We've got an order line from an integrator who fits out racing lounges, one customer's site at a time. They want a motion simulator seat: a racing seat that tilts in pitch and roll under the driver, in a cockpit with wheel, pedals, sound and shakers. It'll be about 50 a year. Drivers weigh 60 to 100 kg. I want at least 13° of pitch end to end, at 25° a second, and at least 10° of roll each way from mid pitch. Each rig gets a bay 1.4 m wide and 2.3 m long, and nothing may swing outside it. Keep it under 90 kg, because it goes up stairs in sections. It runs indoors from a 230 V socket.

The kit is already chosen. The bucket seat has four M6 inserts underneath, 376 mm apart across and 290 mm front to back, and two in its back, 210 mm apart and 577 mm higher. The wheel unit is 200 mm wide, has M6 inserts in its sides and turns with up to 8 Nm. There are also four 80 mm cube speakers with one M6 insert each, and two shakers with four holes on a 100 mm square. The pedals need 100 mm of adjustment for leg length.

These are paying guests, so the driver must reach a stop button in any position. A power cut mustn't throw the seat over sideways, and nothing may move again until someone deliberately restarts it. We're a small machine builder: no welding bay, no moulds, and two fitters with hand tools. The integrator has to be able to change any drive or board on site.

## Design

**What has to move**

I can tilt the whole cockpit or only the seat. Tilting everything keeps the wheel in the driver's hands, but the portal, wheel unit and pedals then ride on the drives and sweep the bay. I tilt the seat alone and leave wheel and pedals on a fixed frame. The price is that the shoulders move against the wheel: a point 646 mm above the pivot travels about 170 mm over 15° of pitch. I accept that as part of the effect.

The seat stands on one joint right under its pan, and two linear drives behind it do the rest. Moving together they pitch it, and against each other they roll it. A ball joint would leave the seat free to turn about the vertical, which two rods don't hold. A propshaft cross with four needle cups, 24 by 75 mm, does hold it. I load the joint with 3 kN, about 2.6 times the weight of driver, seat and carrier.

**Where the rods push**

I put the 100 kg driver's centre of mass 0.30 m above the joint. He overturns with 100 × 9.81 × 0.30 = 294 Nm a radian, and the moving frame brings that to about 335. At the ends of a 15° pitch range, 7.5° from balance, this is 335 × 0.131 = 44 Nm. A driver sitting 50 mm off balance adds 49 Nm.

Rods under the rear of the pan, 0.25 m from the joint, would each need 93 / (2 × 0.25) = 186 N. At shoulder height the lever is 0.55 to 0.59 m over the travel, and the same case asks 85 N at worst. So a shoulder bar 480 mm long stands behind the seat, where the seat's back inserts can be screwed to it. The rod eyes are 384 mm apart and the feet 486 mm. A stroke of 150 mm gives 15° of pitch, using 149 mm of it. In roll each rod has a lever of about 0.225 m, so 75 mm each way gives 19°. The two motions share the stroke, so full roll exists only at mid pitch.

**Keeping him upright in roll**

Without help, 10° of roll asks 335 × 0.175 / (2 × 0.225) = 130 N from each rod, all the time, and a power cut would drop the driver sideways. Brakes would hold him but not relieve the motors. I use two coil springs 370 mm apart on the pitch axis, where they hardly affect pitch. At 5.6 N/mm each they give 2 × 5,600 × 0.185² = 383 Nm a radian, more than the 335 that overturns him. At 19° one spring shortens by 60 mm, from 169 to 109, and the other grows to 229, still under its free length of 240. They therefore stay seated without hooks.

The balance suits the heavy driver best. At 60 kg the springs win by about 166 Nm a radian, and 10° takes 166 × 0.175 / 0.45 = 65 N a rod.

**The drive**

A 42 mm stepper turns an 8 mm ball screw of 12 mm lead directly. A rated thrust of 100 N asks 100 × 12 / (2π × 0.9) = 212 mNm, and the motor holds 620 at 4 A. At the bridges' limit of 5.6 A the rod gives 279 N for a short time at low speed. A belt stage would add pieces and gain nothing here. Pitching at 25° a second needs at most 0.436 × 590 = 257 mm/s, or 1,290 rpm, where the back EMF is 15 V of the 24. At 400 mm/s it is 23 V, so I treat that speed as one for light load.

A matched pair of angular contact bearings takes 1 kN at the motor end. The nut screws into a brass core, and so does the hollow rod, so thrust runs through metal. An acetal piston round the core slides in a square bore and keeps the rod from turning. Rubber rings 8 mm thick end the travel both ways.

The actuator is clamped in front of a length of profile, placed so that the line of thrust runs from the eye through the foot's upper pin. The top is a 10 mm rod end. Sideways it tilts only by the difference between seat roll and strut lean, which go the same way. The foot sees the whole swing, about 18° each way, which is too much for a rod end, so it gets a knuckle with two crossed pins in polymer bushes.

**A frame that two fitters can build**

With no welding bay, the frame is 30 by 30 mm slotted aluminium profile, sawn square and joined with brackets and M6 screws. Welded steel tube would have to be bought in, and would leave little to adjust or take apart on site. Sprung slot nuts go in before the ends are capped.

The bar to watch is the single post behind the seat, just above its stays. Both rods at 279 N put up to 172 Nm there, and with a section modulus of 2.5 cm³ that is 69 MPa in 6063-T6. From 140 mm higher up, two more bars stand beside the post.

Angles, cleats and stays are 3 mm S355, lasered and bent. That asks for holes clear of the bends and no tool of its own. The yokes, knuckles and actuator ends are milled 6061, and each yoke half has its cup and spacer seats bored in one set-up. Turned spacers with pilots join the two halves of each yoke and line up the needle cups. Covers and the power box are printed in PA12, since we buy no moulds. The actuator body is the exception: it needs its own extrusion die for 23 m a year. I accept that because a square bore 234 mm deep can't sensibly be milled. It goes against our rule of no moulds, though, so I have to ask: may we buy this one die?

The floor is two tread plates, 600 mm wide and 2,040 mm long together, with clinch nuts, so everything on them comes off from above. The feet are 540 mm apart. At 19° of roll the driver's centre moves 0.30 × sin 19° = 98 mm sideways, well inside them.

**Power, stop and leads**

A bought, enclosed supply gives 24 V at 14.6 A. The fuses behind it are 3 A for each strut, 5 A for the wheel and 1 A for logic. Two force-guided relays in series cut both struts and the wheel, while logic stays on. Only the start button closes them again, and not if a contact has welded.

The stop box rides on the right seat rail beside the thigh, so its distance from the driver never changes. Each actuator carries its own controller under a rear cover, with one latching six-core plug. The cable is tied to the strut and drops to the floor in a loop.

**Order of work**

Base, feet and plates come first, then sleepers, rails and the joint. The springs go in strapped to 169 mm. Carrier and spine are built on the joint and propped; then the struts go on, foot before eye, and the straps are cut. After the seat is on, and with the drives unpowered, its rails, with the spine on them, slide over the two cross bars until the driver balances, and are screwed tight from outside. The portal, wheel and speakers come last. For service a strut comes off with one bolt at each end, its plug and a cut cable tie, but the seat must be propped first.

**Check against the brief**

- Pitch 13°: met, 15°. Speed 25°/s: the screw's speed allows it even at the parked end, where the lever is longest; with a 100 kg driver to accelerate it is to be tested.
- Roll 10° each way at mid pitch: met, 19°.
- Drivers of 60 to 100 kg: met for a centred driver held still at up to 10° of roll. One of 60 kg who leans 50 mm sideways at 10° adds 29 / 0.45 = 65 N and asks about 130 N a rod, above the 100 N rating and inside the short-time 279 N; how long motor and bridges stand that heat must be worked out before release.
- Bay: met. The rig is 2.04 m long, and the rear speakers sweep about 1.2 m at full roll.
- Mass under 90 kg: about 80 kg estimated, to be weighed; the brakes come on top. For the stairs it unscrews into sections; the longest is the base frame, 2.04 by 0.57 m, and I have to ask whether that gets round the turns.
- Seat, wheel, speaker and shaker fixings: met. The seat's holes lie 376 by 290 mm, and 210 apart 577 higher; the wheel's cheeks stand 200 apart and take 8 / 0.2 = 40 N each; the shakers' holes are 100 square, and each speaker has its M6 screw.
- Pedals: met, 120 mm in steps of 20.
- One 230 V socket: met with a two-way outlet strip that we pack with each rig, since the supply and the amplifier each have a mains cord. Their outputs of 350 and 200 W are far below a socket's 2.3 kW. The strip isn't in the model yet.
- Power cut: in roll the springs hold a centred 100 kg driver near level, with 14% in hand. At 19° that shrinks to 383 × cos 19° = 362 against 335, or 8%, which the springs' lean and rate tolerance can use up: not shown there, so the brakes must hold him. One who leans 50 mm tips with 49 Nm against at most 48 × 0.33 = 16 Nm, so he sinks sideways onto the rubber rings, slowed by the motors on their resistor: missed for him, and how gently he lands is to be tested. In pitch a balanced driver sinks onto the rubber rings with up to ½ × 335 × 0.131² = 2.9 J, and one off balance with more; to be tested. Each motor needs a spring-applied brake that closes when its 24 V drops, with its torque worked out for roll and pitch together, also for a seat left empty at full roll, where the springs push hardest; it will make the drives longer and heavier, and 24 V must hold it open while the driver is being balanced.
- Stop and restart: met by the circuit; to be tested on every rig. The button stays 560 mm from the driver's shoulder, within arm's reach. Until the brakes are in, pressing it lets the seat sink as a power cut does.
- Hand tools and change on site: met on site, where drives and boards come off with keys, spanners, a screwdriver and cutters. In our shop the clinch nuts, bushes, piston cores and needle cups would also need a small press. We have none among our hand tools, so the plates are bought with their nuts pressed in, and a bench vice is to be tried for the rest.

The weak spots are the springs' fixed rate and the missing brakes. An empty seat rolled 10° works against nearly the full spring and asks at least 342 × 0.175 / 0.45 = 133 N of the harder-worked rod, so the computer must home it level, and the rig's instructions must forbid running it empty.

I haven't yet put the brakes into the model that follows. I won't release it without them, or without a yes to the die.

design.py (build123d, millimetres) builds the pieces and their assembly, and ends with product, the parts list, where each made piece names the folder of its shop programs. Its other words: bodies: what moves as one, the first standing still; joins: how the copies of a body hold; joints: a tree, each at 0 in the pose drawn; after: joints that move first; holds_by: the pair that keeps a setting, or hand, or load; stops: copies that meet at the end of a range; loops: pins that close a linkage; couples: gears, screws, belts and cables; springs: their two ends; cables: drawn only; order: each copy with the way it comes from, and how far; show: about six seconds of the product at work; carries: the load of its use; yearly: how many are made in a year; spec: the ratings, loads, sizes and flows of such a product; drives: what moves each axis; tools: tool points with their payload; unit: two parts of one bought reducer or screw. Part 1 of 3:

FILE: design.py
"""Two-axis seat mover: a racing seat on a universal joint, tilted by two ball-screw struts, in a T-slot cockpit."""
import math
from collections import defaultdict

from build123d import *


# ---- T-slot profile, series 30 with slot 8, and its fittings
BAR, BAR_R, CORE_D = 30, 2, 6.8
HALF = BAR / 2
SLOT_W, LIP, CHANNEL_W, CHANNEL_DEPTH, SLOT_DEPTH, SLOT_FLOOR = 8.2, 2.2, 16.5, 5, 9, 8.5
CAP_T = 3
SHEET, SHEET_R, CORNER_R, THICK_WASHER, WIDE_WASHER = 3, 2.5, 3, 3, 1.6
STRAP_W, ANGLE_W, ANGLE_LEG, FAR_HOLE, NEAR_HOLE = 20, 25, 30, 18, HALF
BRACKET = 28
CLEAR = {3: 3.4, 4: 4.5, 5: 5.5, 6: 6.6, 8: 9}
LENGTH = {"Base rail": 2034, "Base tie": 510, "Cross member": 600, "Frame rail": 465, "Side rail": 640, "Extension rail": 640, "Rail block": BAR, "Upright": 440, "Side arm": 200,
          "Rear bar": 440, "Pivot bar": 400, "Seat rail": 500, "Post": 530, "Spine bar": 390, "Shoulder bar": 480, "Strut bar": 570}

# ---- base and floor
FOOT_D, FOOT_H = 30, 15
PLATE_W, PLATE_L, PLATE_T, TREAD_H = 600, 1020, 3.5, 1.5  # five-bar plate EN 1386, 3.5/5
TREAD_PITCH, TREAD_L, TREAD_W, TREAD_STEP = 60, 35, 4.6, 8
REAR_Y = -60
PLATE_Z = FOOT_H + BAR
DECK = PLATE_Z + PLATE_T + TREAD_H
BASE_X = LENGTH["Base tie"] / 2 + HALF
TIE_YS, FOOT_YS = (-42, 500, 960, 1480, 1715, 1962), (0, 895, 1920)
PLATE_SCREW_YS, CLINCH_D = (-45, 1600, 1950), 8.7
SPARE_HOLE, SPARE_HOLE_D = (68, 18), 5

# ---- fixed frame
PIVOT = Vector(0, 895, 232)
SLEEPER_PITCH, PORTAL_Y = 120, 1425
SLEEPER_YS = (PIVOT.Y - SLEEPER_PITCH / 2, PIVOT.Y + SLEEPER_PITCH / 2, PORTAL_Y)
FRAME_X, FRAME_Y = BASE_X - BAR, 685
SIDE_X, EXTENSION_Y, PORTAL_RAIL_Y = BASE_X, 222, 880
ANCHOR_Y = 335
CLAMP_YS = (697, 850, 1000, 1135)
RAIL_TOP = DECK + 2 * BAR
CROSS_Y = 270
PORTAL_TOP = RAIL_TOP + LENGTH["Upright"] + BAR
SIDE_ARM_Z = 370
SLEEVE_D, SLEEVE_BORE, SLEEVE_L = 54, 40, 350

# ---- central pivot
CUP_D, CUP_L, CROSS_SPAN, TRUNNION_D = 24, 15.5, 75, 14
SEAL_ROOM, SEAL_SQUEEZE = 2.5, 0.45
EAR_W, EAR_T, EAR_GAP, EAR_SCREW, EAR_HOLE = 36, 16, 50, 10, 16
EAR_SEAT = (CROSS_SPAN - EAR_GAP) / 2
EAR_MID = (EAR_GAP + EAR_T) / 2
PIVOT_PLATE, PIVOT_PLATE_T = 150, 8
EAR_H = PIVOT.Z - DECK - BAR - PIVOT_PLATE_T
BEAM_N, BEAM_H, BEAM_R, BAR_U = 6, 17, 8, 75
YOKE_SPACER_D, YOKE_PILOT_D, YOKE_PILOT_PLAY, YOKE_PILOT_L, YOKE_PILOT_DEPTH, YOKE_TAP = 16, 10, 0.03, 4.5, 5, 16
EAR_PILOTS = [(0, -65), (0, -105)]
BEAM_PILOTS = [(u, -BEAM_N - BEAM_H / 2) for u in (-52, 52)]
CATCH_X, CATCH_D, CATCH_H = 195, 30, 15

# ---- roll springs on the pitch axis: 5.6 N/mm each gives 380 Nm a radian, against the 335 with which seat and driver overturn
SPRING_X, SPRING_WIRE, SPRING_D, SPRING_COILS, SPRING_FREE, SPRING_L = 185, 6, 66, 11, 240, 169
PERCH_T, PERCH_SPIGOT, PERCH_PLAY, PERCH_TAPER, PERCH_FLOOR, PERCH_BOLT_U = 4, 16, 2, 4, 6, 12
CLEAT_L, CLEAT_LEG = 180, 45

# ---- seat carrier: x across, u forward and n up from the pivot, leaning back by RECLINE when parked
RECLINE = 18
CARRIER = Pos(PIVOT) * Rot(RECLINE, 0, 0)
BAR_N = BEAM_N - HALF
RAIL_N = BAR_N + BAR
SEAT_N = RAIL_N + HALF
SEAT_RAIL_X, SEAT_RAIL_U, SPINE_U, SHOULDER_N = 155, -280, -268, 646
TIE_NS = (514, 259)
STAY_PITCH, STAY_RISE, STAY_FLAT = 120, 80, 18
SEAT_SCREW_US, BACK_SCREW_X = (-113, 177), 105
STOP_U, STOP_X, STOP_BOX, STOP_BUTTON_U, STOP_SCREW, STOP_BRACKET_W = 127, 262, (60, 106, 50), 24, 20, 70
WELT_D, WELT_U = 4, -205  # the seam round the back, and where it crosses the top
# seat back: n, half width, u of its rear, of its front and of its wings
BACK_ROWS = [(SEAT_N, 204, -166, -78, -73), (114, 219, -179, -86, -48), (204, 217, -194, -96, -38), (294, 216, -208, -110, -48), (384, 234, -221, -128, -73),
             (474, 222, -231, -144, -100), (564, 192, -238, -156, -128), (644, 159, -241, -164, -149), (704, 129, -241, -171, -163), (747, 100, -239, -179, -174),
             (774, 71, -235, -188, -185), (788, 40, -229, -198, -197)]
# cushion: u, half width, n of its top and of its bolsters
CUSHION_ROWS = [(-128, 192, 104, 129), (-48, 212, 110, 169), (52, 222, 118, 186), (152, 224, 130, 182), (232, 218, 138, 164), (282, 204, 126, 136), (302, 188, 94, 100)]

# ---- struts
EYE_X, STRUT_X, FORK = 192, 243, 26.2
EYE_U = SPINE_U - HALF - FAR_HOLE
FOOT_Z = RAIL_TOP + BAR + FAR_HOLE
KNUCKLE, KNUCKLE_PITCH, PIN_D, PIN_PLAY, PIN_BORE, BUSH_D, COLLAR_D = 24, 22, 10, 0.04, 6.4, 12, 22
STRUT_OFFSET, STRUT_TOP = 39, 232
STRUT_FACE = STRUT_OFFSET - HALF
BLOCK_W, BLOCK_L, BLOCK_H, BLOCK_ZS = 24, 54, 25, (5.5, 223.5)
CABLE_D, TIE_Z = 6, -88
BALL_D, BALL_W, EYE_D, EYE_W, EYE_SHANK = 19.05, 14, 28, 10.5, 43  # rod end ISO 12240-4 series K, M10 x 1.25
SPACER_D, SPACER_NECK, SPACER_CONE, SPACER_SPIGOT, SPACER_BORE = 18, 12.8, (1, 3.6), 6.8, 6.2

# ---- actuator, z from the lower end of its body
STROKE, LEAD = 150, 12
BODY, BODY_R, BODY_L, BORE, BORE_R, PORT_D, PORT_TAP = 42, 3, 234, 25, 4, 3.3, 14
BODY_SLOT_W, BODY_LIP, BODY_CHANNEL_W, BODY_SLOT_DEPTH = 5.4, 1.6, 8.4, 6.5
HOLE_PITCH, PILOT_D, SHAFT_D, SHAFT_FLAT, MOTOR_L, FRONT_SHAFT, REAR_SHAFT = 31, 22, 5, 2, 60, 20, 10  # NEMA 17
BODY_SEAT_D, BODY_SEAT_L, SPIGOT_PLAY = 26, 10.5, 0.04
SPIGOT_D = BODY_SEAT_D - SPIGOT_PLAY
BEARING_D, BEARING_BORE, BEARING_W, SHIM_BORE, SHIM_T = 19, 6, 6, 13, 0.5
HOUSING_T, HOUSING_SPIGOT, HOUSING_HOLE, HOUSING_RELIEF_D, HOUSING_RELIEF, HEAD_D, HEAD_DEPTH = 10, 10, 10.5, 15, 1, 7.6, 4.4
MOUNT_L, MOUNT_BORE, MOUNT_HOLE, MOUNT_WALL, MOUNT_SCREW, MOUNT_SINK, PILOT_DEPTH, KEY_HOLE_D = 34, 20, 15.5, 2.5, (6, 16), 6.5, 2.5, 6
MOUNT_SPIGOT = HOUSING_T - BEARING_W - SHIM_T
SCREW_D, SCREW_COLLAR_D, SCREW_COLLAR, NUT_D, NUT_L, NOSE_D, NOSE_L = 8, 9.5, 3, 18, 20, 14, 8
BUFFER_D, BUFFER_T = 23, 8  # 80 Shore A: each takes over 2 J at half its height
PISTON, PISTON_R, PISTON_L, PISTON_BORE = 24.6, 5, 28, 18
CORE_PRESS, CORE_COLLAR_D, CORE_COLLAR = 0.08, 21, 2
ROD_D, ROD_PLAY, ROD_BORE, ROD_L, ROD_THREAD, ROD_NECK, ROD_TAP = 15, 0.12, 9, 199, 17, 12.6, 17
TIP_D, TIP_PLUG, TIP_AF, TIP_HEX, TIP_STUD, RELIEF = 10, 14, 14, 5, 24, 2.5
CAP_FLANGE, CAP_SPIGOT, CAP_BOSS_D, CAP_BOSS, CAP_HOLE = 6, 10, 26, 4, 16
GUIDE_D, GUIDE_L, GUIDE_PRESS, WIPER_D, WIPER_T, WIPER_LIP_D, WIPER_LIP = 19, 14, 0.06, 21, 3.5, 18.5, 1
KEEPER_Z, KEEPER_L, GROOVE_D, GROOVE_W = 6, 4, 17, 4
MAGNET_D, MAGNET_T, MAGNET_CUP_D, MAGNET_CUP_L, GLUE_GAP = 6, 3, 8, 5, 0.1
COUPLING_D, COUPLING_L, COUPLING_Z = 16, 20, -24
BOARD, BOARD_T, BOARD_R, BOARD_HOLE, BOARD_NOTCH, BRIDGE_CHIP = 36, 1.6, 2, (3, 14), (8, 3), (-9, 13.5)
SINK_H, SINK_FLOOR, SINK_HOLE, SINK_SCREW_Z, SINK_NOTCH_X, SINK_TAP = 16, 13, 10, 4.5, -17.5, 7
LEDGE_X, LEDGE_STEP_X, LEDGE_Y, PAD, PAD_T, PAD_GAP = (-12, 7), -1, 10.5, (9, 7), 1, 0.8
HIGH_POST, COVER_WALL, COVER_FLOOR, VENT = 25, 2, 4, (2.5, 14)
STRUT_PLUG_X, STRUT_PLUG, PLUG_PEG, PLUG_PEG_D, MOTOR_PLUG_X, MOTOR_PLUG_H, PIN_PITCH = 19, (9.9, 12.65, 7.4), 4.6, 3, -8.5, 17.6, 3
COVER_L = SINK_H - SINK_FLOOR + BOARD_T + HIGH_POST + COVER_FLOOR
MOTOR_Z = -HOUSING_T - MOUNT_L
TAIL_Z = MOTOR_Z - MOTOR_L
NUT_Z = HOUSING_SPIGOT + BUFFER_T
PISTON_Z = NUT_Z + NUT_L
ROD_Z = PISTON_Z + PISTON_L - ROD_THREAD
EYE_Z = 304

# ---- wheel, pedals, speakers, shakers, electrics
WHEEL = Pos(0, 1250, 745) * Rot(70, 0, 0)
WHEEL_TURN, BASE_W, BASE_H, BASE_L, BASE_FRONT = 3, 200, 120, 200, -110
BASE_SCREWS, HUB_LOCK = ((-35, -150), (-35, -230)), -58
CHEEK_T, CHEEK_R = 6, 6
CHEEK_OUTLINE = [(-47, -30), (-HALF, -30), (-HALF, 0), (20, 0), (50, 45), (40, 68), (-52, 100), (-66, 78)]
PEDALS, PEDAL_PITCH, PEDAL_HINGE, PEDAL_LEAN, PEDAL_TRAVEL = (55, 1630), 120, 30, 15, 15
PEDAL_BASE, PEDAL_SCREW_X, PEDAL_SCREW_YS, PEDAL_STEP, PEDAL_HOLES = (360, 200), 168, (-50, 10), 20, 10
SPEAKER, SPEAKER_DEPTH = 80, 84
ARM_X, ARM_PITCH, ARM_T, ARM_SWEEP, SPEAKER_YAW = 225, 225, 5, 48, 61
SPEAKER_ANGLE_H, SPEAKER_POST_H, SPEAKER_POST_X, TOE_IN = 44, 129, 265, 8
POST_T, POST_R, POST_HOLE = 4, 4, 20
SHAKER_Y, FRONT_SHAKER_Y, SHAKER_PITCH, SHAKER_FLANGE = 402, 1845, 100, 5
BRIDGE_W, BRIDGE_H, BRIDGE_FOOT, BRIDGE_T, BRIDGE_R = 140, 60, 30, 3, 4
BRIDGE_SCREW = BRIDGE_W / 2 + FAR_HOLE
# The electrics lie under the seat's front, clear of the driver's feet
SUPPLY, SUPPLY_W, AMPLIFIER, CASE_L, CASE_SCREW = (92, 1010), 68, (92, 1092), 220, 120
CASE_BOLTS = [(x + s * CASE_SCREW, y) for x, y in (SUPPLY, AMPLIFIER) for s in (-1, 1)]
BOX_AT, BOX, BOX_H, BOX_WALL, BOX_FLOOR, BOX_EAR, BOX_EAR_W, BOX_POST, LID_T = (-136, 1022), (150, 86), 42, 3, 5, 84, 18, 10, 3
LID_SCREW, LID_FLAP, POWER_BOARD, POWER_BOARD_Z = (70, 38), 20, (126, 80), 11
POWER_BOARD_Y, POWER_HOLES = (BOX[1] - POWER_BOARD[1]) / 2, [(x, y) for x in (-58, 58) for y in (-34, 22)]
EARTH, LUG_L, LUG_T, LUG_WIRE = (240, 1040), 16, 0.8, 3.2
CORD_D, CORD_YS, CORD_GRIP, CLIP_X, CLIP_ARM, CLIP_T, CLIP_EYE, STOP_CLIP_Y = 7, (1005, 1062), 0.4, 242, 12, 3, 5, 1120
PLUG_ROW, PLUG_PITCH, PLUG_L = 32, 3.5, 17.5
BOX_PORTS = {"left": (-50, 6), "right": (-25, 6), "computer": (0, 6), "wheel": (19, 2), "stop": (34, 4), "supply": (53, 4)}  # x and ways

UP = (Align.CENTER, Align.CENTER, Align.MIN)
DOWN = (Align.CENTER, Align.CENTER, Align.MAX)
X, Y, Z = Vector(1, 0, 0), Vector(0, 1, 0), Vector(0, 0, 1)
SIDES = (-1, 1)


def four(x, y, at=(0, 0)):
    return [(at[0] + i * x, at[1] + j * y) for i in SIDES for j in SIDES]


def frame(origin, z, x=None):
    return Location(Plane(origin, x_dir=x, z_dir=z))


def turned(*outline):
    """The half section of a round piece as (radius, z), to be revolved about Z."""
    with BuildSketch(Plane.XZ) as half:
        Polygon(*outline, align=None)
    return half.sketch


def hexagon(across_flats):
    with BuildSketch() as section:
        RegularPolygon(across_flats / 2, 6, major_radius=False)
    return section.sketch


def t_slot(face, steps):
    """A slot that opens at x = face, from (depth, width) pairs."""
    side = [(face - depth, width / 2) for depth, width in steps]
    return side + [(x, -y) for x, y in side[::-1]]


# ================================================================ profiles
BAR_SLOT = t_slot(HALF, [(0, SLOT_W), (LIP, SLOT_W), (LIP, CHANNEL_W), (CHANNEL_DEPTH, CHANNEL_W), (SLOT_DEPTH, SLOT_FLOOR)])


def make_bar(name):
    with BuildPart() as bar:
        with BuildSketch():
            RectangleRounded(BAR, BAR, BAR_R)
            Circle(CORE_D / 2, mode=Mode.SUBTRACT)
            with PolarLocations(0, 4):
                Polygon(*BAR_SLOT, align=None, mode=Mode.SUBTRACT)
        extrude(amount=LENGTH[name])
    return bar.part


def make_extension_rail():
    with BuildPart() as bar:
        add(make_bar("Extension rail"))
        with Locations(Pos(0, 0, ANCHOR_Y - EXTENSION_Y) * Rot(90, 0, 0)):
            Cylinder(CLEAR[6] / 2, BAR, mode=Mode.SUBTRACT)
    return bar.part


# ================================================================ sheet metal
def strip_section(path, thickness, radius):
    """The edge of a strip that is bent to a path of (x, z) corners on its middle line."""
    points = [Vector(*p) for p in path]
    ways = [(b - a).normalized() for a, b in zip(points, points[1:])]
    left = [Vector(-w.Y, w.X) for w in ways]
    shifts = [left[0], *((a + b) / (1 + a.dot(b)) for a, b in zip(left, left[1:])), left[-1]]
    turns = [0, *(math.copysign(1, a.cross(b).Z) for a, b in zip(ways, ways[1:])), 0]
    corners = [(p + shift * s * thickness / 2, s * turn) for s in SIDES for p, shift, turn in list(zip(points, shifts, turns))[::-s]]
    with BuildSketch(Plane.XZ) as edge:
        Polygon(*[p for p, _ in corners], align=None)
        for p, inside in corners:
            if inside:
                fillet(edge.vertices().sort_by_distance(p)[0], radius if inside > 0 else radius + thickness)
    return edge.sketch


def angle_path(high_hole, sheet, foot=ANGLE_LEG):
    return [(foot, sheet / 2), (sheet / 2, sheet / 2), (sheet / 2, max(ANGLE_LEG, high_hole + ANGLE_W / 2))]


def bent_angle(path, width, foot_holes, leg_holes, sheet=SHEET, radius=SHEET_R, hole=CLEAR[6]):
    """Its foot lies on z = 0 with holes (x, y), and its upright leg against x = 0 with holes (y, z)."""
    with BuildPart() as angle:
        extrude(strip_section(path, sheet, radius), width / 2, both=True)
        fillet(angle.edges().filter_by(Axis.Z).group_by(Axis.X)[-1] + angle.edges().filter_by(Axis.X).group_by(Axis.Z)[-1], CORNER_R)
        with Locations(*[Pos(*p) for p in foot_holes], *[frame((0, *p), X) for p in leg_holes]):
            Cylinder(hole / 2, sheet, align=UP, mode=Mode.SUBTRACT)
    return angle.part


def make_angle(high_hole=NEAR_HOLE, sheet=SHEET, radius=SHEET_R, far_hole=FAR_HOLE):
    return bent_angle(angle_path(high_hole, sheet), ANGLE_W, [(far_hole, 0)], [(0, high_hole)], sheet, radius)


PERCH_REACH, STOP_REACH = (x - SEAT_RAIL_X - HALF for x in (SPRING_X, STOP_X))
CLEAT_PATH, STOP_BRACKET_PATH = (angle_path(NEAR_HOLE, SHEET, foot) for foot in (CLEAT_LEG, STOP_REACH + HALF))
CLEAT_HOLES = [(x, s * y) for x, y in ((FAR_HOLE, BAR_U), (PERCH_REACH, PERCH_BOLT_U)) for s in SIDES], [(s * BAR_U, NEAR_HOLE) for s in SIDES]
STOP_BRACKET_HOLES = [(STOP_REACH, s * STOP_SCREW) for s in SIDES], [(s * STOP_SCREW, NEAR_HOLE) for s in SIDES]


def make_rail_cleat():
    """It lies on both pivot bars, holds a seat rail from outside, and bears on a roll spring."""
    return bent_angle(CLEAT_PATH, CLEAT_L, *CLEAT_HOLES)


def make_stop_bracket():
    return bent_angle(STOP_BRACKET_PATH, STOP_BRACKET_W, *STOP_BRACKET_HOLES)


def make_speaker_angle():
    return make_angle(SPEAKER_ANGLE_H)


def make_speaker_post():
    return make_angle(SPEAKER_POST_H, POST_T, POST_R, POST_HOLE)


def flat_plate(outline, radius, thickness, holes):
    """A plate with rounded corners and holes (x, y, diameter)."""
    with BuildPart() as plate:
        with BuildSketch() as blank:
            Polygon(*outline, align=None)
            fillet(blank.vertices(), radius)
            for x, y, d in holes:
                with Locations((x, y)):
                    Circle(d / 2, mode=Mode.SUBTRACT)
        extrude(amount=thickness)
    return plate.part


def oblong(length, width, x=0):
    return [(x - length / 2, -width / 2), (x + length / 2, -width / 2), (x + length / 2, width / 2), (x - length / 2, width / 2)]


def make_clamp_plate():
    return flat_plate(oblong(2 * BAR - 2, STRAP_W), CORNER_R, SHEET, [(s * HALF, 0, CLEAR[6]) for s in SIDES])


TIE_HOLES = [(-BAR, 0), (BAR, 0), (0, -BAR)]


def make_tie_plate():
    half = [(STRAP_W / 2, -BAR - STRAP_W / 2), (STRAP_W / 2, -STRAP_W / 2), (BAR + HALF, -STRAP_W / 2), (BAR + HALF, STRAP_W / 2)]
    return flat_plate(half + [(-x, y) for x, y in half[::-1]], CORNER_R, SHEET, [(*p, CLEAR[6]) for p in TIE_HOLES])


def make_speaker_arm():
    return flat_plate(oblong(ARM_PITCH + ANGLE_W, ANGLE_W, ARM_PITCH / 2), CORNER_R, ARM_T, [(x, 0, CLEAR[6]) for x in (0, ARM_PITCH)])


PIVOT_BOLTS = four(SLEEPER_PITCH / 2, SLEEPER_PITCH / 2)


def make_pivot_plate():
    return flat_plate(oblong(PIVOT_PLATE, PIVOT_PLATE), 10, PIVOT_PLATE_T, [(*p, CLEAR[6]) for p in PIVOT_BOLTS] + [(*p, CLEAR[8]) for p in four(EAR_SCREW, EAR_MID)])


CHEEK_TAPS = [(0, FAR_HOLE), (-HALF - FAR_HOLE, -HALF)]
CHEEK_HOLES = [(p.Y - PORTAL_Y, p.Z - PORTAL_TOP) for p in ((WHEEL * Pos(0, *s)).position for s in BASE_SCREWS)]


def make_wheel_cheek():
    """Its notch sits on the portal bar; the origin is on the middle of the bar's top."""
    with BuildPart() as cheek:
        with BuildSketch() as blank:
            Polygon(*CHEEK_OUTLINE, align=None)
            fillet(blank.vertices().sort_by_distance(CHEEK_OUTLINE[2])[1:], CHEEK_R)
            with Locations(*CHEEK_HOLES):
                Circle(CLEAR[6] / 2, mode=Mode.SUBTRACT)
            with Locations(*CHEEK_TAPS):
                Circle(6 / 2, mode=Mode.SUBTRACT)
        extrude(amount=CHEEK_T)
    return cheek.part


STAY_OFFSET = SEAT_RAIL_X - BAR
STAY_PATH = [(-STRAP_W / 2, SHEET / 2), (STAY_FLAT, SHEET / 2), (STAY_PITCH - STAY_FLAT, STAY_OFFSET - SHEET / 2), (STAY_PITCH + STRAP_W / 2, STAY_OFFSET - SHEET / 2)]


def make_stay():
    with BuildPart() as stay:
        extrude(strip_section(STAY_PATH, SHEET, SHEET_R), STRAP_W / 2, both=True)
        ends = stay.edges().filter_by(Axis.Z).group_by(Axis.X)
        fillet(ends[0] + ends[-1], CORNER_R)
        with Locations((0, 0, 0), (STAY_PITCH, 0, STAY_OFFSET - SHEET)):
            Cylinder(CLEAR[6] / 2, SHEET, align=UP, mode=Mode.SUBTRACT)
    return stay.part


BRIDGE_PATH = [(s * x, z) for s in SIDES for x, z in [((BRIDGE_W - BRIDGE_T) / 2, BRIDGE_H - BRIDGE_T / 2), ((BRIDGE_W - BRIDGE_T) / 2, BRIDGE_T / 2), (BRIDGE_W / 2 + BRIDGE_FOOT, BRIDGE_T / 2)][::s]]


def make_shaker_bridge():
    with BuildPart() as bridge:
        extrude(strip_section(BRIDGE_PATH, BRIDGE_T, BRIDGE_R), BRIDGE_W / 2, both=True)
        ends = bridge.edges().filter_by(Axis.Z).group_by(Axis.X)
        fillet(ends[0] + ends[-1], CORNER_R)
        with Locations(*four(BRIDGE_SCREW, SHAKER_PITCH / 2), *four(SHAKER_PITCH / 2, SHAKER_PITCH / 2)):
            Cylinder(CLEAR[6] / 2, BRIDGE_H, align=UP, mode=Mode.SUBTRACT)
    return bridge.part


def ring(outside, bore, length):
    with BuildPart() as part:
        with BuildSketch():
            Circle(outside / 2)
            Circle(bore / 2, mode=Mode.SUBTRACT)
        extrude(amount=length)
    return part.part


def make_nut_buffer():
    return ring(BUFFER_D, SCREW_D + 2, BUFFER_T)


def make_piston_buffer():
    return ring(BUFFER_D, CAP_HOLE, BUFFER_T)


# ================================================================ milled pieces
LEAD_IN = 0.5
EAR_TAP, BLOCK_TAP, MOUNT_TAP = 15, 12, 7


def tapped(place, size, depth, core):
    """A blind tapped hole that runs down from place: the thread at its major diameter, then the tap drill's lead and point."""
    drilled = depth + 3 * (size - core)
    with BuildPart() as hole:
        revolve(turned((0, 0), (size / 2, 0), (size / 2, -depth), (core / 2, -depth), (core / 2, -drilled), (0, -drilled - 0.18 * core)), Axis.Z)
    return place * hole.part


def rim(part, radius, z):
    """The round edges of that radius at that height."""
    return part.edges().filter_by(GeomType.CIRCLE).filter_by(lambda e: abs(e.radius - radius) < 0.001 and abs(e.arc_center.Z - z) < 0.001)


def make_yoke_ear():
    with BuildPart() as ear:
        with BuildSketch():
            Circle(EAR_W / 2)
            Rectangle(EAR_W, EAR_H, align=(Align.CENTER, Align.MAX))
        extrude(amount=-EAR_T)
        CounterBoreHole(EAR_HOLE / 2, CUP_D / 2, EAR_SEAT)  # H7 seat for the needle cup
        with Locations(*EAR_PILOTS):
            CounterBoreHole(CLEAR[6] / 2, YOKE_PILOT_D / 2, YOKE_PILOT_DEPTH)  # H7 seats for the spacers
        chamfer(rim(ear, CUP_D / 2, 0) + rim(ear, YOKE_PILOT_D / 2, 0), LEAD_IN)
        add([tapped(frame((s * EAR_SCREW, -EAR_H, -EAR_T / 2), -Y), 8, EAR_TAP, 6.8) for s in SIDES], mode=Mode.SUBTRACT)
    return ear.part


def make_yoke_beam():
    """The pivot bars hang under its two ends, so that the cross sits right below the seat."""
    with BuildPart() as beam:
        with BuildSketch() as side:
            Circle(EAR_W / 2)
            with Locations((0, -BEAM_N - BEAM_H / 2)):
                Rectangle(2 * BAR_U + BAR, BEAM_H)
            fillet(side.vertices().sort_by_distance((0, -BEAM_N, 0)).filter_by(lambda v: v.Y < -1)[:2], BEAM_R)
        extrude(amount=-EAR_T)
        CounterBoreHole(EAR_HOLE / 2, CUP_D / 2, EAR_SEAT)  # H7 seat for the needle cup
        with Locations(*BEAM_PILOTS):
            CounterBoreHole(CLEAR[6] / 2, YOKE_PILOT_D / 2, YOKE_PILOT_DEPTH)  # H7 seats for the spacers
        chamfer(rim(beam, CUP_D / 2, 0) + rim(beam, YOKE_PILOT_D / 2, 0), LEAD_IN)
        with Locations(*[frame((s * BAR_U, -BEAM_N, -EAR_T / 2), Y) for s in SIDES]):
            Cylinder(CLEAR[8] / 2, BEAM_H, align=DOWN, mode=Mode.SUBTRACT)
    return beam.part


def make_clamp_block():
    """x runs out from the actuator's side, and the strut bar lies behind it at -y."""
    with BuildPart() as block:
        with Locations((0, -STRUT_FACE, 0)):
            Box(BLOCK_W, BLOCK_L, BLOCK_H, align=(Align.MIN, Align.MIN, Align.CENTER))
        with Locations(frame((0, 0, 0), X)):
            Cylinder(CLEAR[5] / 2, BLOCK_W, align=UP, mode=Mode.SUBTRACT)
        add(tapped(frame((BLOCK_W / 2, -STRUT_FACE, 0), -Y), 6, BLOCK_TAP, 5), mode=Mode.SUBTRACT)
    return block.part


def make_knuckle():
    with BuildPart() as knuckle:
        with Locations((0, 0, KNUCKLE_PITCH / 2)):
            Box(KNUCKLE, KNUCKLE, KNUCKLE + KNUCKLE_PITCH)
        with Locations(frame((0, 0, 0), X), frame((0, 0, KNUCKLE_PITCH), Y)):
            Cylinder(BUSH_D / 2, KNUCKLE, mode=Mode.SUBTRACT)  # H7 seats for the flanged bushes
        chamfer(knuckle.edges().filter_by(GeomType.CIRCLE), LEAD_IN)
    return knuckle.part


BODY_SLOT = t_slot(BODY / 2, [(0, BODY_SLOT_W), (BODY_LIP, BODY_SLOT_W), (BODY_LIP, BODY_CHANNEL_W), (BODY_SLOT_DEPTH, BODY_CHANNEL_W)])
CORNERS = four(HOLE_PITCH / 2, HOLE_PITCH / 2)
MOUNT_SCREWS = four(*MOUNT_SCREW)


def make_actuator_body():
    with BuildPart() as body:
        with BuildSketch():
            RectangleRounded(BODY, BODY, BODY_R)
            RectangleRounded(BORE, BORE, BORE_R, mode=Mode.SUBTRACT)
            with PolarLocations(0, 4):
                Polygon(*BODY_SLOT, align=None, mode=Mode.SUBTRACT)
            with Locations(*CORNERS):
                Circle(PORT_D / 2, mode=Mode.SUBTRACT)
        extrude(amount=BODY_L)
        with Locations(*[(*p, z) for p in CORNERS for z in (0, BODY_L - PORT_TAP)]):
            Cylinder(4 / 2, PORT_TAP, align=UP, mode=Mode.SUBTRACT)
        with Locations((0, 0, 0), (0, 0, BODY_L - BODY_SEAT_L)):
            Cylinder(BODY_SEAT_D / 2, BODY_SEAT_L, align=UP, mode=Mode.SUBTRACT)  # H7 seats that put the bearing block and the front cap in line
    return body.part


def make_front_cap():
    top = CAP_FLANGE + CAP_BOSS
    with BuildPart() as cap:
        with BuildSketch():
            RectangleRounded(BODY, BODY, BODY_R)
            with Locations(*CORNERS):
                Circle(CLEAR[4] / 2, mode=Mode.SUBTRACT)
        extrude(amount=CAP_FLANGE)
        Cylinder(CAP_BOSS_D / 2, top, align=UP)
        Cylinder(SPIGOT_D / 2, CAP_SPIGOT, align=DOWN)
        with Locations((0, 0, top)):
            CounterBoreHole(CAP_HOLE / 2, WIPER_LIP_D / 2, WIPER_LIP + WIPER_T)
        with Locations((0, 0, top - WIPER_LIP)):
            Cylinder(WIPER_D / 2, WIPER_T, align=DOWN, mode=Mode.SUBTRACT)  # closed groove for the wiper
        with Locations((0, 0, -CAP_SPIGOT)):
            Cylinder(GUIDE_D / 2, GUIDE_L, align=UP, mode=Mode.SUBTRACT)  # H7 seat for the guide bush
        chamfer(rim(cap, GUIDE_D / 2, -CAP_SPIGOT) + rim(cap, SPIGOT_D / 2, -CAP_SPIGOT) + rim(cap, WIPER_LIP_D / 2, top) + rim(cap, CAP_BOSS_D / 2, top), LEAD_IN)
        with Locations(frame((0, 0, KEEPER_Z - CAP_SPIGOT), X)):
            Cylinder(3 / 2, BODY, align=UP, mode=Mode.SUBTRACT)  # M3 for the bush's set screw
    return cap.part


HOUSING_SEAT = HOUSING_T + BEARING_W


def make_bearing_block():
    with BuildPart() as block:
        with BuildSketch():
            RectangleRounded(BODY, BODY, BODY_R)
            with Locations(*MOUNT_SCREWS):
                Circle(3 / 2, mode=Mode.SUBTRACT)
        extrude(amount=-HOUSING_T)
        Cylinder(SPIGOT_D / 2, HOUSING_SPIGOT, align=UP)
        with Locations(frame((0, 0, -HOUSING_T), -Z, X)):
            CounterBoreHole(HOUSING_HOLE / 2, BEARING_D / 2, HOUSING_SEAT)  # H7 seat for the pair of angular contact bearings
            Hole(HOUSING_RELIEF_D / 2, HOUSING_SEAT + HOUSING_RELIEF)  # clears the cage and the inner ring
            with Locations(*CORNERS):
                CounterBoreHole(CLEAR[4] / 2, HEAD_D / 2, HEAD_DEPTH)
        chamfer(rim(block, BEARING_D / 2, -HOUSING_T) + rim(block, SPIGOT_D / 2, HOUSING_SPIGOT), LEAD_IN)
    return block.part


MOUNT_SPIGOT_D, MOUNT_SINK_D = BEARING_D - SPIGOT_PLAY, 6
KEY_HOLE_Z = COUPLING_Z + COUPLING_L / 4 - MOTOR_Z


def make_motor_mount():
    """The motor's face lies on z = 0; the top lies flat on the bearing block, and its spigot clamps the bearings' outer rings through a shim."""
    with BuildPart() as mount:
        with BuildSketch():
            RectangleRounded(BODY, BODY, BODY_R)
        extrude(amount=MOUNT_L)
        Cylinder(MOUNT_SPIGOT_D / 2, MOUNT_L + MOUNT_SPIGOT, align=UP)
        with Locations(frame((0, 0, 0), -Z, X)):
            CounterBoreHole(MOUNT_HOLE / 2, MOUNT_BORE / 2, MOUNT_L - MOUNT_WALL)
            Hole(PILOT_D / 2, PILOT_DEPTH)  # NEMA 17 pilot
            with Locations(*MOUNT_SCREWS):
                CounterBoreHole(CLEAR[3] / 2, MOUNT_SINK_D / 2, MOUNT_SINK)
        chamfer(rim(mount, PILOT_D / 2, 0) + rim(mount, MOUNT_SPIGOT_D / 2, MOUNT_L + MOUNT_SPIGOT), LEAD_IN)
        add([tapped(frame((*p, 0), -Z), 3, MOUNT_TAP, 2.5) for p in CORNERS], mode=Mode.SUBTRACT)
        with Locations(frame((0, 0, KEY_HOLE_Z), X)):
            Cylinder(KEY_HOLE_D / 2, BODY, align=UP, mode=Mode.SUBTRACT)  # for the key to the coupling's set screw
    return mount.part


POSTS = [(BOARD_HOLE[0], s * BOARD_HOLE[1]) for s in SIDES]


def make_heat_sink():
    """It lies on the motor's rear face at z = 0, and carries the board on two ledges that take the bridges' heat into the actuator."""
    with BuildPart() as sink:
        with BuildSketch():
            RectangleRounded(BODY, BODY, BODY_R)
            Circle(SINK_HOLE / 2, mode=Mode.SUBTRACT)
            with Locations((-BODY / 2, 0)):
                SlotCenterToCenter(BODY + 2 * SINK_NOTCH_X, BOARD_NOTCH[0], mode=Mode.SUBTRACT)  # way for the motor's leads
        extrude(amount=SINK_FLOOR)
        for start, top in ((LEDGE_X[0], SINK_H - PAD_GAP), (LEDGE_STEP_X, SINK_H)):
            with Locations(*[(start, s * (LEDGE_Y + BOARD / 2) / 2, 0) for s in SIDES]):
                Box(LEDGE_X[1] - start, BOARD / 2 - LEDGE_Y, top, align=(Align.MIN, Align.CENTER, Align.MIN))
        with Locations(*[(*p, SINK_H) for p in CORNERS]):
            CounterBoreHole(CLEAR[3] / 2, MOUNT_SINK_D / 2, SINK_H - SINK_SCREW_Z)
        add([tapped(Pos(*p, SINK_H), 3, SINK_TAP, 2.5) for p in POSTS], mode=Mode.SUBTRACT)
    return sink.part


def make_piston():
    with BuildPart() as piston:
        with BuildSketch():
            RectangleRounded(PISTON, PISTON, PISTON_R)
        extrude(amount=PISTON_L - CORE_COLLAR)
        chamfer(piston.edges().group_by(Axis.Z)[0] + piston.edges().group_by(Axis.Z)[-1], LEAD_IN)
        Hole(PISTON_BORE / 2)
        chamfer(rim(piston, PISTON_BORE / 2, 0), LEAD_IN)
    return piston.part


# ================================================================ turned pieces
def make_piston_core():
    """Knurled into the piston; its M14 x 1 takes the ball nut's nose and the rod, so that the thrust runs through metal."""
    r, bore = (PISTON_BORE + CORE_PRESS) / 2, NOSE_D / 2
    with BuildPart() as core:
        revolve(turned((bore, 0), (CORE_COLLAR_D / 2, 0), (CORE_COLLAR_D / 2, CORE_COLLAR), (r, CORE_COLLAR), (r, PISTON_L - LEAD_IN), (r - LEAD_IN, PISTON_L), (bore, PISTON_L)), Axis.Z)
    return core.part


def make_rod():
    r, crest, neck = (ROD_D - ROD_PLAY) / 2, NOSE_D / 2, ROD_NECK / 2
    with BuildPart() as rod:
        revolve(turned((ROD_BORE / 2, 0), (neck, 0), (crest, crest - neck), (crest, ROD_THREAD - RELIEF), (neck, ROD_THREAD - RELIEF), (neck, ROD_THREAD),
                       (r, ROD_THREAD), (r, ROD_L - LEAD_IN), (r - LEAD_IN, ROD_L), (TIP_D / 2, ROD_L), (TIP_D / 2, ROD_L - ROD_TAP), (ROD_BORE / 2, ROD_L - ROD_TAP)), Axis.Z)
    return rod.part


TIP_NECK = 8.2


def make_rod_tip():
    """M10 x 1 into the rod, M10 x 1.25 for the rod end."""
    r, neck, top = TIP_D / 2, TIP_NECK / 2, TIP_HEX + TIP_STUD
    with BuildPart() as tip:
        revolve(turned((0, -TIP_PLUG), (neck, -TIP_PLUG), (r, r - neck - TIP_PLUG), (r, -RELIEF), (neck, -RELIEF), (neck, TIP_HEX + RELIEF), (r, TIP_HEX + RELIEF),
                       (r, top - r + neck), (neck, top), (0, top)), Axis.Z)
        with BuildSketch():
            RegularPolygon(TIP_AF / 2, 6, major_radius=False)
        extrude(amount=TIP_HEX)
    return tip.part


def make_guide_bush():
    """Pressing it in takes half the rod's play; a set screw stands in its groove against creep."""
    with BuildPart() as bush:
        add(ring(GUIDE_D + GUIDE_PRESS, ROD_D, GUIDE_L))
        chamfer(rim(bush, (GUIDE_D + GUIDE_PRESS) / 2, GUIDE_L), LEAD_IN)
        with Locations((0, 0, KEEPER_Z - GROOVE_W / 2)):
            add(ring(GUIDE_D + 1, GROOVE_D, GROOVE_W), mode=Mode.SUBTRACT)
    return bush.part


def make_magnet_cup():
    """It centres the magnet on the motor's rear shaft."""
    with BuildPart() as cup:
        add(ring(MAGNET_CUP_D, SHAFT_D + GLUE_GAP, MAGNET_CUP_L))
        with Locations((0, 0, MAGNET_CUP_L)):
            Hole((MAGNET_D + GLUE_GAP) / 2, MAGNET_T)
    return cup.part


SPACER_L = (FORK - BALL_W) / 2


def make_eye_spacer():
    """Its spigot stands in the rod end's ball, whose face lies on z = 0."""
    r = (PIN_D - PIN_PLAY) / 2
    with BuildPart() as spacer:
        revolve(turned((SPACER_BORE / 2, SPACER_SPIGOT), (SPACER_BORE / 2, -SPACER_L), (SPACER_D / 2, -SPACER_L), (SPACER_D / 2, -SPACER_CONE[1]), (SPACER_NECK / 2, -SPACER_CONE[0]),
                       (SPACER_NECK / 2, 0), (r, 0), (r, SPACER_SPIGOT - LEAD_IN), (r - LEAD_IN, SPACER_SPIGOT)), Axis.Z)
    return spacer.part


def make_yoke_spacer():
    """Two of them join the halves of a yoke: the pilots put the needle cups in line, and the shoulders set the cross's end float."""
    r, pilot, end = YOKE_SPACER_D / 2, (YOKE_PILOT_D - YOKE_PILOT_PLAY) / 2, EAR_GAP / 2 + YOKE_PILOT_L
    half = [(0, end), (pilot - LEAD_IN, end), (pilot, end - LEAD_IN), (pilot, EAR_GAP / 2), (r, EAR_GAP / 2)]
    with BuildPart() as spacer:
        revolve(turned(*half, *[(x, -z) for x, z in half[::-1]]), Axis.Z)
        add([tapped(frame(Z * s * end, s * Z), 6, YOKE_TAP, 5) for s in SIDES], mode=Mode.SUBTRACT)
    return spacer.part


def make_knuckle_sleeve():
    with BuildPart() as sleeve:
        add(ring(PIN_D - PIN_PLAY, PIN_BORE, FORK))
        chamfer(rim(sleeve, (PIN_D - PIN_PLAY) / 2, FORK), LEAD_IN)
    return sleeve.part


COLLAR_L = STRUT_FACE - FORK / 2


def make_knuckle_stud():
    with BuildPart() as stud:
        add(make_knuckle_sleeve())
        with Locations((0, 0, -COLLAR_L)):
            add(ring(COLLAR_D, PIN_BORE, COLLAR_L))
    return stud.part


# ================================================================ printed pieces and boards
SCREW_PILOT, SOCKET_D = 2.3, 19
SPRING_BORE, SPRING_Z = SPRING_D - 2 * SPRING_WIRE, DECK + PERCH_T
PERCH = Pos(0, PIVOT.Y, SPRING_Z + SPRING_L)
PERCH_TOP = PERCH.inverse() * CARRIER * Pos(0, 0, BEAM_N)


def make_roll_spring():
    return ring(SPRING_D, SPRING_BORE, SPRING_L)


def spigot_outline(flange, way):
    """A spring lies on z = 0, round a tapered spigot that leaves it room to rock."""
    r = (SPRING_BORE - PERCH_PLAY) / 2
    return turned(*[(x, way * z) for x, z in ((0, -flange), (SPRING_D / 2, -flange), (SPRING_D / 2, 0), (r, 0), (r, SPRING_WIRE), (r - PERCH_TAPER, PERCH_SPIGOT), (0, PERCH_SPIGOT))])


def make_spring_foot():
    with BuildPart() as foot:
        revolve(spigot_outline(PERCH_T, 1), Axis.Z)
        with Locations((0, 0, PERCH_SPIGOT)):
            CounterBoreHole(CLEAR[6] / 2, SOCKET_D / 2, PERCH_SPIGOT + PERCH_T - PERCH_FLOOR)
    return foot.part


def make_spring_perch():
    """Its top is cut to the carrier's lean, and the front nut's socket opens through the spigot's side."""
    bolt = (PERCH_TOP * Pos(0, PERCH_BOLT_U, 0)).position
    socket_axis = [(bolt.Y + (bolt.Z - z) * math.tan(math.radians(RECLINE)), z) for z in (0, -PERCH_SPIGOT)]
    with BuildPart() as perch:
        revolve(spigot_outline(SPRING_D / 2, -1), Axis.Z)
        split(bisect_by=Plane(PERCH_TOP), keep=Keep.BOTTOM)
        with Locations(*[PERCH_TOP * Pos(0, s * PERCH_BOLT_U, 0) for s in SIDES]):
            Hole(CLEAR[6] / 2)
            with Locations((0, 0, -PERCH_FLOOR)):
                Cylinder(SOCKET_D / 2, SPRING_D, align=DOWN, mode=Mode.SUBTRACT)
        with BuildSketch(Plane.YZ):
            Polygon(*socket_axis, (SPRING_D / 2, -PERCH_SPIGOT), (SPRING_D / 2, 0), align=None)
        extrude(amount=SOCKET_D / 2, both=True, mode=Mode.SUBTRACT)  # notch as wide as the socket
    return perch.part


def make_rear_cover():
    """Its rim lies on z = 0 against the heat sink."""
    with BuildPart() as cover:
        with BuildSketch():
            RectangleRounded(BODY, BODY, BODY_R)
        extrude(amount=COVER_L)
        chamfer(cover.edges().group_by(Axis.Z)[-1], 1)
        with BuildSketch():
            RectangleRounded(BODY - 2 * COVER_WALL, BODY - 2 * COVER_WALL, BODY_R - COVER_WALL)
        extrude(amount=COVER_L - COVER_FLOOR, mode=Mode.SUBTRACT)
        with Locations((BODY / 2, 0, 0)):
            Box(3 * COVER_WALL, STRUT_PLUG[1] + 1, SINK_H - SINK_FLOOR + BOARD_T + STRUT_PLUG[2] + 5, align=UP, mode=Mode.SUBTRACT)  # window for the plug and its latch
        with BuildSketch(Plane.XZ):
            with Locations((0, COVER_L / 2)), GridLocations(2 * VENT[0] + 1, 1, 5, 1):
                SlotOverall(VENT[1], VENT[0], rotation=90)
        extrude(amount=BODY, both=True, mode=Mode.SUBTRACT)
        with Locations(*POSTS):
            Hole(CLEAR[3] / 2)
    return cover.part


def make_power_box():
    """The board's front edge lies on the front wall, so that its plugs go in from outside."""
    posts = [(x, POWER_BOARD_Y + y) for x, y in POWER_HOLES]
    with BuildPart() as box:
        with BuildSketch():
            RectangleRounded(*BOX, CORNER_R)
        extrude(amount=BOX_H)
        with BuildSketch():
            SlotCenterToCenter(2 * BOX_EAR, BOX_EAR_W)
        extrude(amount=BOX_FLOOR)
        with BuildSketch(Plane.XY.offset(BOX_WALL)):
            Rectangle(BOX[0] - 2 * BOX_WALL, BOX[1] - 2 * BOX_WALL)
            with Locations(*four(*LID_SCREW)):
                RectangleRounded(BOX_POST, BOX_POST, 2, mode=Mode.SUBTRACT)
        extrude(amount=BOX_H, mode=Mode.SUBTRACT)
        with Locations((0, BOX[1] / 2, POWER_BOARD_Z)):
            Box(2 * LID_SCREW[0] - BOX_POST, 3 * BOX_WALL, BOX_H, align=UP, mode=Mode.SUBTRACT)
        with Locations(*posts):
            Cylinder(3.5, POWER_BOARD_Z, align=UP)
        with Locations(*[(*p, POWER_BOARD_Z) for p in posts], *[(*p, BOX_H) for p in four(*LID_SCREW)]):
            Cylinder(SCREW_PILOT / 2, 9, align=DOWN, mode=Mode.SUBTRACT)
        with Locations((-BOX_EAR, 0), (BOX_EAR, 0)):
            Hole(CLEAR[6] / 2)
    return box.part


LID_R, LID_FRONT = 3, BOX[1] / 2 + 3 * LID_T
LID_PATH = [(LID_FRONT + BOX[1] / 2, LID_T / 2), (LID_T / 2, LID_T / 2), (LID_T / 2, LID_FLAP)]
LID_HOLES = four(*LID_SCREW[::-1], (LID_FRONT, 0))


def make_power_lid():
    """It is drawn top down; its flap closes the box's front above the plugs."""
    return bent_angle(LID_PATH, BOX[0], LID_HOLES, [], LID_T, LID_R, CLEAR[3])


def make_controller_board():
    with BuildPart() as board:
        with BuildSketch():
            RectangleRounded(BOARD, BOARD, BOARD_R)
            with Locations((-BOARD / 2, 0)):
                RectangleRounded(2 * BOARD_NOTCH[1], BOARD_NOTCH[0], 1, mode=Mode.SUBTRACT)  # way for the motor's leads
            with Locations(*POSTS):
                Circle(3.2 / 2, mode=Mode.SUBTRACT)
            with Locations((STRUT_PLUG_X - PLUG_PEG, 0)):
                Circle(PLUG_PEG_D / 2, mode=Mode.SUBTRACT)  # for the header's locking peg
        extrude(amount=BOARD_T)
    return board.part


def make_power_board():
    return flat_plate(oblong(*POWER_BOARD), BOARD_R, BOARD_T, [(*p, 3.2) for p in POWER_HOLES])


# ================================================================ bought: floor
SHAKER_BOLTS, BRIDGE_BOLTS = four(SHAKER_PITCH / 2, SHAKER_PITCH / 2, (0, SHAKER_Y)), four(BRIDGE_SCREW, SHAKER_PITCH / 2, (0, FRONT_SHAKER_Y))
PEDAL_BOLTS = [(PEDALS[0] + s * PEDAL_SCREW_X, PEDALS[1] + y) for s in SIDES for y in PEDAL_SCREW_YS]
BOX_BOLTS, CLIP_BOLTS = [(BOX_AT[0] + s * BOX_EAR, BOX_AT[1]) for s in SIDES], [(CLIP_X, y + s * CLIP_ARM) for s, y in zip(SIDES, CORD_YS)]
STOP_LEAD_X = BOX_AT[0] + BOX_PORTS["stop"][0]
CLIP_BOLTS += [(STOP_LEAD_X + CLIP_ARM, STOP_CLIP_Y)]
PLATE_BOLTS = SHAKER_BOLTS + BRIDGE_BOLTS + PEDAL_BOLTS + CASE_BOLTS + BOX_BOLTS + CLIP_BOLTS
SLEEPER_SIDES = (-1, 1, 1)
SLEEPER_BOLT_YS = [y + s * (HALF + FAR_HOLE) for y, s in zip(SLEEPER_YS, SLEEPER_SIDES)]


def make_tread_plate(start):
    """Five-bar plate from y = start: diamonds of five bars each, laid crosswise, with the bars cut away round the edge screws and the earth lug."""
    half = TREAD_PITCH / 2
    holes = [(*p, CLINCH_D, 0) for p in PLATE_BOLTS] + [(*EARTH, CLINCH_D, 2 * LUG_L + 2)] + [(s * BASE_X, y, CLEAR[6], 0) for s in SIDES for y in [*SLEEPER_BOLT_YS, ANCHOR_Y]]
    holes += [(s * BASE_X, y, CLEAR[6], 14) for s in SIDES for y in PLATE_SCREW_YS] + [(s * SPARE_HOLE[0], SPARE_HOLE[1], SPARE_HOLE_D, 0) for s in SIDES]
    holes += [(s * SPRING_X, PIVOT.Y, CLEAR[6], 0) for s in SIDES]
    holes = [(Vector(x, y - start), d, spot) for x, y, d, spot in holes if 0 < y - start < PLATE_L]
    with BuildPart() as diamond:
        with BuildSketch():
            RegularPolygon(half, 4)
        extrude(amount=PLATE_T)
        with BuildSketch(Plane.XY.offset(PLATE_T).rotated((0, 0, 45))):
            with BuildSketch(mode=Mode.PRIVATE) as lens:
                with BuildLine():
                    for s in SIDES:
                        ThreePointArc((-TREAD_L / 2, 0), (0, s * TREAD_W / 2), (TREAD_L / 2, 0))
                make_face()
            with GridLocations(1, TREAD_STEP, 1, 5):
                add(lens.sketch)
        extrude(amount=TREAD_H)
    with BuildSketch() as underside:
        Rectangle(PLATE_W, PLATE_L, align=(Align.CENTER, Align.MIN))
        for at, d, _ in holes:
            with Locations(at):
                Circle(d / 2, mode=Mode.SUBTRACT)
    blank = Box(PLATE_W, PLATE_L, DECK, align=(Align.CENTER, Align.MIN, Align.CENTER))

    def open_faces(shape):
        """All but the underside and the sides that meet other diamonds."""
        return [f for f in shape.faces() if f.center().Z > PLATE_T - 0.01 or f.geom_type != GeomType.PLANE or max(abs(f.normal_at().X), abs(f.normal_at().Y)) > 0.99]

    whole, skin, across, along = open_faces(diamond.part), [underside.face()], round(PLATE_W / TREAD_PITCH), round(PLATE_L / half)
    for i in range(-across, across + 1):
        for j in range(i % 2, along + 1, 2):
            place = Pos(i * half, j * half) * Rot(0, 0, 90 * (i % 2))
            near = [h for h in holes if (h[0] - place.position).length < half + max(h[1:]) / 2]
            if near or abs(i) == across or j in (0, along):
                cuts = [Pos(at) * Cylinder(d / 2, DECK) for at, d, _ in near] + [Pos(at + Z * PLATE_T) * Cylinder(spot / 2, DECK, align=UP) for at, _, spot in near if spot]
                piece = (place * diamond.part) & blank
                skin += open_faces(piece - cuts if cuts else piece)
            else:
                skin += [face.moved(place) for face in whole]
    return Solid(Shell(skin))


def make_rubber_foot(d, height, stud, length):
    """Its stud runs down from z = 0."""
    with BuildPart() as foot:
        Cylinder(d / 2, height, align=UP)
        fillet(foot.edges().sort_by(Axis.Z)[-1], 2)
        Cylinder(stud / 2, length, align=DOWN)
    return foot.part


# ================================================================ bought: profile fittings and fasteners
SLOT_BALL = 3.6

def make_slot_nut(size):
    """The profile's face is z = 0, and the slot runs along x. Its sprung ball bears on the slot's floor and keeps it where it is put."""
    with BuildPart() as nut:
        with BuildSketch(Plane.YZ):
            Polygon(*[(y, z) for z, y in t_slot(0, [(0.5, 7.8), (LIP, 7.8), (LIP, 15.6), (4.6, 15.6), (7, 11.4)])], align=None)
        extrude(amount=8, both=True)
        with Locations((6, 0, SLOT_BALL / 2 - SLOT_DEPTH)):
            Sphere(SLOT_BALL / 2)
        Hole(size / 2)
    return nut.part


def make_cast_bracket():
    with BuildPart() as bracket:
        with BuildSketch(Plane.XZ):
            Polygon((0, 0), (BRACKET, 0), (BRACKET, 4), (4, BRACKET), (0, BRACKET), align=None)
        extrude(amount=BRACKET / 2, both=True)
        with Locations((SHEET, 0, SHEET)):
            Box(BRACKET, BRACKET - 6, BRACKET, align=(Align.MIN, Align.CENTER, Align.MIN), mode=Mode.SUBTRACT)
        with Locations((FAR_HOLE, 0, 0), frame((0, 0, NEAR_HOLE), X)):
            Cylinder(CLEAR[6] / 2, SHEET, align=UP, mode=Mode.SUBTRACT)
    return bracket.part


def make_end_cap():
    with BuildPart() as cap:
        with BuildSketch():
            RectangleRounded(BAR, BAR, BAR_R)
        extrude(amount=CAP_T)
        Cylinder((CORE_D + 0.08) / 2, 8, align=DOWN)
    return cap.part


def make_cap_screw(size, length):
    """ISO 4762."""
    head, key = {3: (5.5, 2.5), 4: (7, 3), 5: (8.5, 4), 6: (10, 5), 8: (13, 6)}[size]
    with BuildPart() as screw:
        revolve(turned((0, -length), (size / 2, -length), (size / 2, 0), (head / 2, 0), (head / 2, 0.9 * size), (head / 2 - 0.1 * size, size), (0, size)), Axis.Z)
        extrude(Pos(0, 0, size) * hexagon(key), -0.55 * size, mode=Mode.SUBTRACT)
    return screw.part


def make_set_screw(length):
    """ISO 4026 M3."""
    with BuildPart() as screw:
        Cylinder(3 / 2, length, align=DOWN)
        extrude(hexagon(1.5), -2, mode=Mode.SUBTRACT)
    return screw.part


def make_clinch_nut():
    with BuildPart() as nut:
        revolve(turned((3, -0.9), (CLINCH_D / 2, -0.9), (CLINCH_D / 2, 0), (5.5, 0), (5.5, 4), (3, 4)), Axis.Z)
    return nut.part


def make_earth_lug():
    """Its wire leaves toward +y."""
    with BuildPart() as lug:
        with BuildSketch():
            Circle(6)
            Rectangle(5, LUG_L, align=(Align.CENTER, Align.MIN))
            Circle(6.4 / 2, mode=Mode.SUBTRACT)
        extrude(amount=LUG_T)
        with Locations(frame((0, LUG_L, LUG_WIRE), Y)):
            Cylinder(2.6, 6, align=DOWN)
    return lug.part


def make_cord_clip():
    """Its screw stands on the origin, and the cord runs along y on its +x side."""
    with BuildPart() as clip:
        with BuildSketch(Plane.XZ):
            with Locations((-7, 0)):
                Rectangle(CLIP_ARM + 7, CLIP_T, align=(Align.MIN, Align.MIN))
            with Locations((CLIP_ARM, CLIP_EYE)):
                Circle(CLIP_EYE - 0.1)
                Circle((CORD_D - CORD_GRIP) / 2, mode=Mode.SUBTRACT)
        extrude(amount=7, both=True)
        Hole(CLEAR[6] / 2)
    return clip.part


def make_tapping_screw():
    with BuildPart() as screw:
        revolve(turned((0, -9.5), (1.45, -8), (1.45, 0), (2.8, 0), (2.8, 1.4), (1.6, 2.3), (0, 2.4)), Axis.Z)
        with Locations((0, 0, 2.4)):
            Box(3, 0.7, 2.4, mode=Mode.SUBTRACT)
            Box(0.7, 3, 2.4, mode=Mode.SUBTRACT)
    return screw.part


def make_nut(size, across_flats, height, collar=0):
    with BuildPart() as nut:
        extrude(hexagon(across_flats), height)
        r = across_flats / 2
        revolve(turned((size / 2, 0), (r - 0.05, 0), (1.2 * r, 0.12 * r), (1.2 * r, height - 0.12 * r), (r - 0.05, height), (size / 2, height)), Axis.Z, mode=Mode.INTERSECT)
        if collar:
            with Locations((0, 0, height)):
                add(ring(0.94 * across_flats, size, collar))
    return nut.part


def make_square_nut():
    """DIN 557 M5."""
    with BuildPart() as nut:
        Box(8, 8, 4, align=DOWN)
        Hole(5 / 2)
    return nut.part


def make_standoff(length):
    with BuildPart() as post:
        extrude(hexagon(5.5), length)
        Cylinder(3 / 2, 6, align=DOWN)
        with Locations((0, 0, length)):
            Cylinder(3 / 2, 7, align=DOWN, mode=Mode.SUBTRACT)
    return post.part


def make_cable_tie():
    """Round the strut bar, and the cable that lies against its +x side."""
    with BuildPart() as tie:
        for grow, mode in ((1.2, Mode.ADD), (0, Mode.SUBTRACT)):
            with BuildSketch() as loop:
                h, out = HALF + grow, HALF + CABLE_D + 0.5 + grow
                Polygon((-h, -h), (h, -h), (out, -3), (out, 3), (h, h), (-h, h), align=None)
                fillet(loop.vertices(), BAR_R + grow)
            extrude(amount=7.6 / 2, both=True, mode=mode)
        with Locations((HALF + CABLE_D + 1, 0)):
            Box(6, 8, 11, align=(Align.MIN, Align.CENTER, Align.CENTER))
    return tie.part


# ================================================================ bought: bearings and drive
def make_cross():
    with BuildPart() as cross:
        Cylinder(15, 20)
        with Locations(frame((0, 0, 0), X), frame((0, 0, 0), Y)):
            Cylinder(TRUNNION_D / 2, CROSS_SPAN - 6.1)
            Cylinder(9, CROSS_SPAN - 2 * (CUP_L + SEAL_ROOM))
    return cross.part


def make_needle_cup():
    """Its bottom is z = 0; the needles stay undrawn."""
    with BuildPart() as cup:
        Cylinder(CUP_D / 2 + 0.015, CUP_L, align=DOWN)
        with Locations((0, 0, -3)):
            Cylinder(TRUNNION_D / 2 + 0.02, CUP_L, align=DOWN, mode=Mode.SUBTRACT)
    return cup.part


def make_flanged_bush():
    with BuildPart() as bush:
        revolve(turned((PIN_D / 2, -9), (BUSH_D / 2 + 0.025, -9), (BUSH_D / 2 + 0.025, 0), (9, 0), (9, 1), (PIN_D / 2, 1)), Axis.Z)
    return bush.part


def make_rod_end():
    with BuildPart() as eye:
        with Locations(frame((0, 0, 0), X)):
            Cylinder(EYE_D / 2, EYE_W)
        revolve(turned((0, -12), (5.2, -12), (7.5, -18), (7.5, -35), (9.5, -37), (9.5, -EYE_SHANK), (TIP_D / 2, -EYE_SHANK), (TIP_D / 2, 21 - EYE_SHANK), (0, 21 - EYE_SHANK)), Axis.Z)
        Sphere(BALL_D / 2 + 0.03, rotation=(0, 90, 0), mode=Mode.SUBTRACT)
        with Locations(*[(0, s * (17 / 2 + 2), -EYE_SHANK) for s in SIDES]):
            Box(EYE_D, 4, 16, mode=Mode.SUBTRACT)
    return eye.part


def make_rod_end_ball():
    with BuildPart() as ball:
        Sphere(BALL_D / 2)
        Box(BALL_D + 1, BALL_D + 1, BALL_W, mode=Mode.INTERSECT)
        Hole(PIN_D / 2)
    return ball.part


SCREW_TOP, SCREW_END = PISTON_Z + NOSE_L + STROKE + 3, COUPLING_Z + 1


def make_ball_screw():
    r = BEARING_BORE / 2
    with BuildPart() as screw:
        revolve(turned((0, SCREW_END), (SHAFT_D / 2, SCREW_END), (SHAFT_D / 2, -11), (r, -11), (r, BEARING_W), (SCREW_COLLAR_D / 2, BEARING_W), (SCREW_COLLAR_D / 2, BEARING_W + SCREW_COLLAR),
                       (SCREW_D / 2, BEARING_W + SCREW_COLLAR), (SCREW_D / 2, SCREW_TOP - LEAD_IN), (SCREW_D / 2 - LEAD_IN, SCREW_TOP), (0, SCREW_TOP)), Axis.Z)
        with Locations((SHAFT_FLAT, 0, SCREW_END)):
            Box(2, SHAFT_D, 8, align=(Align.MIN, Align.CENTER, Align.MIN), mode=Mode.SUBTRACT)
    return screw.part
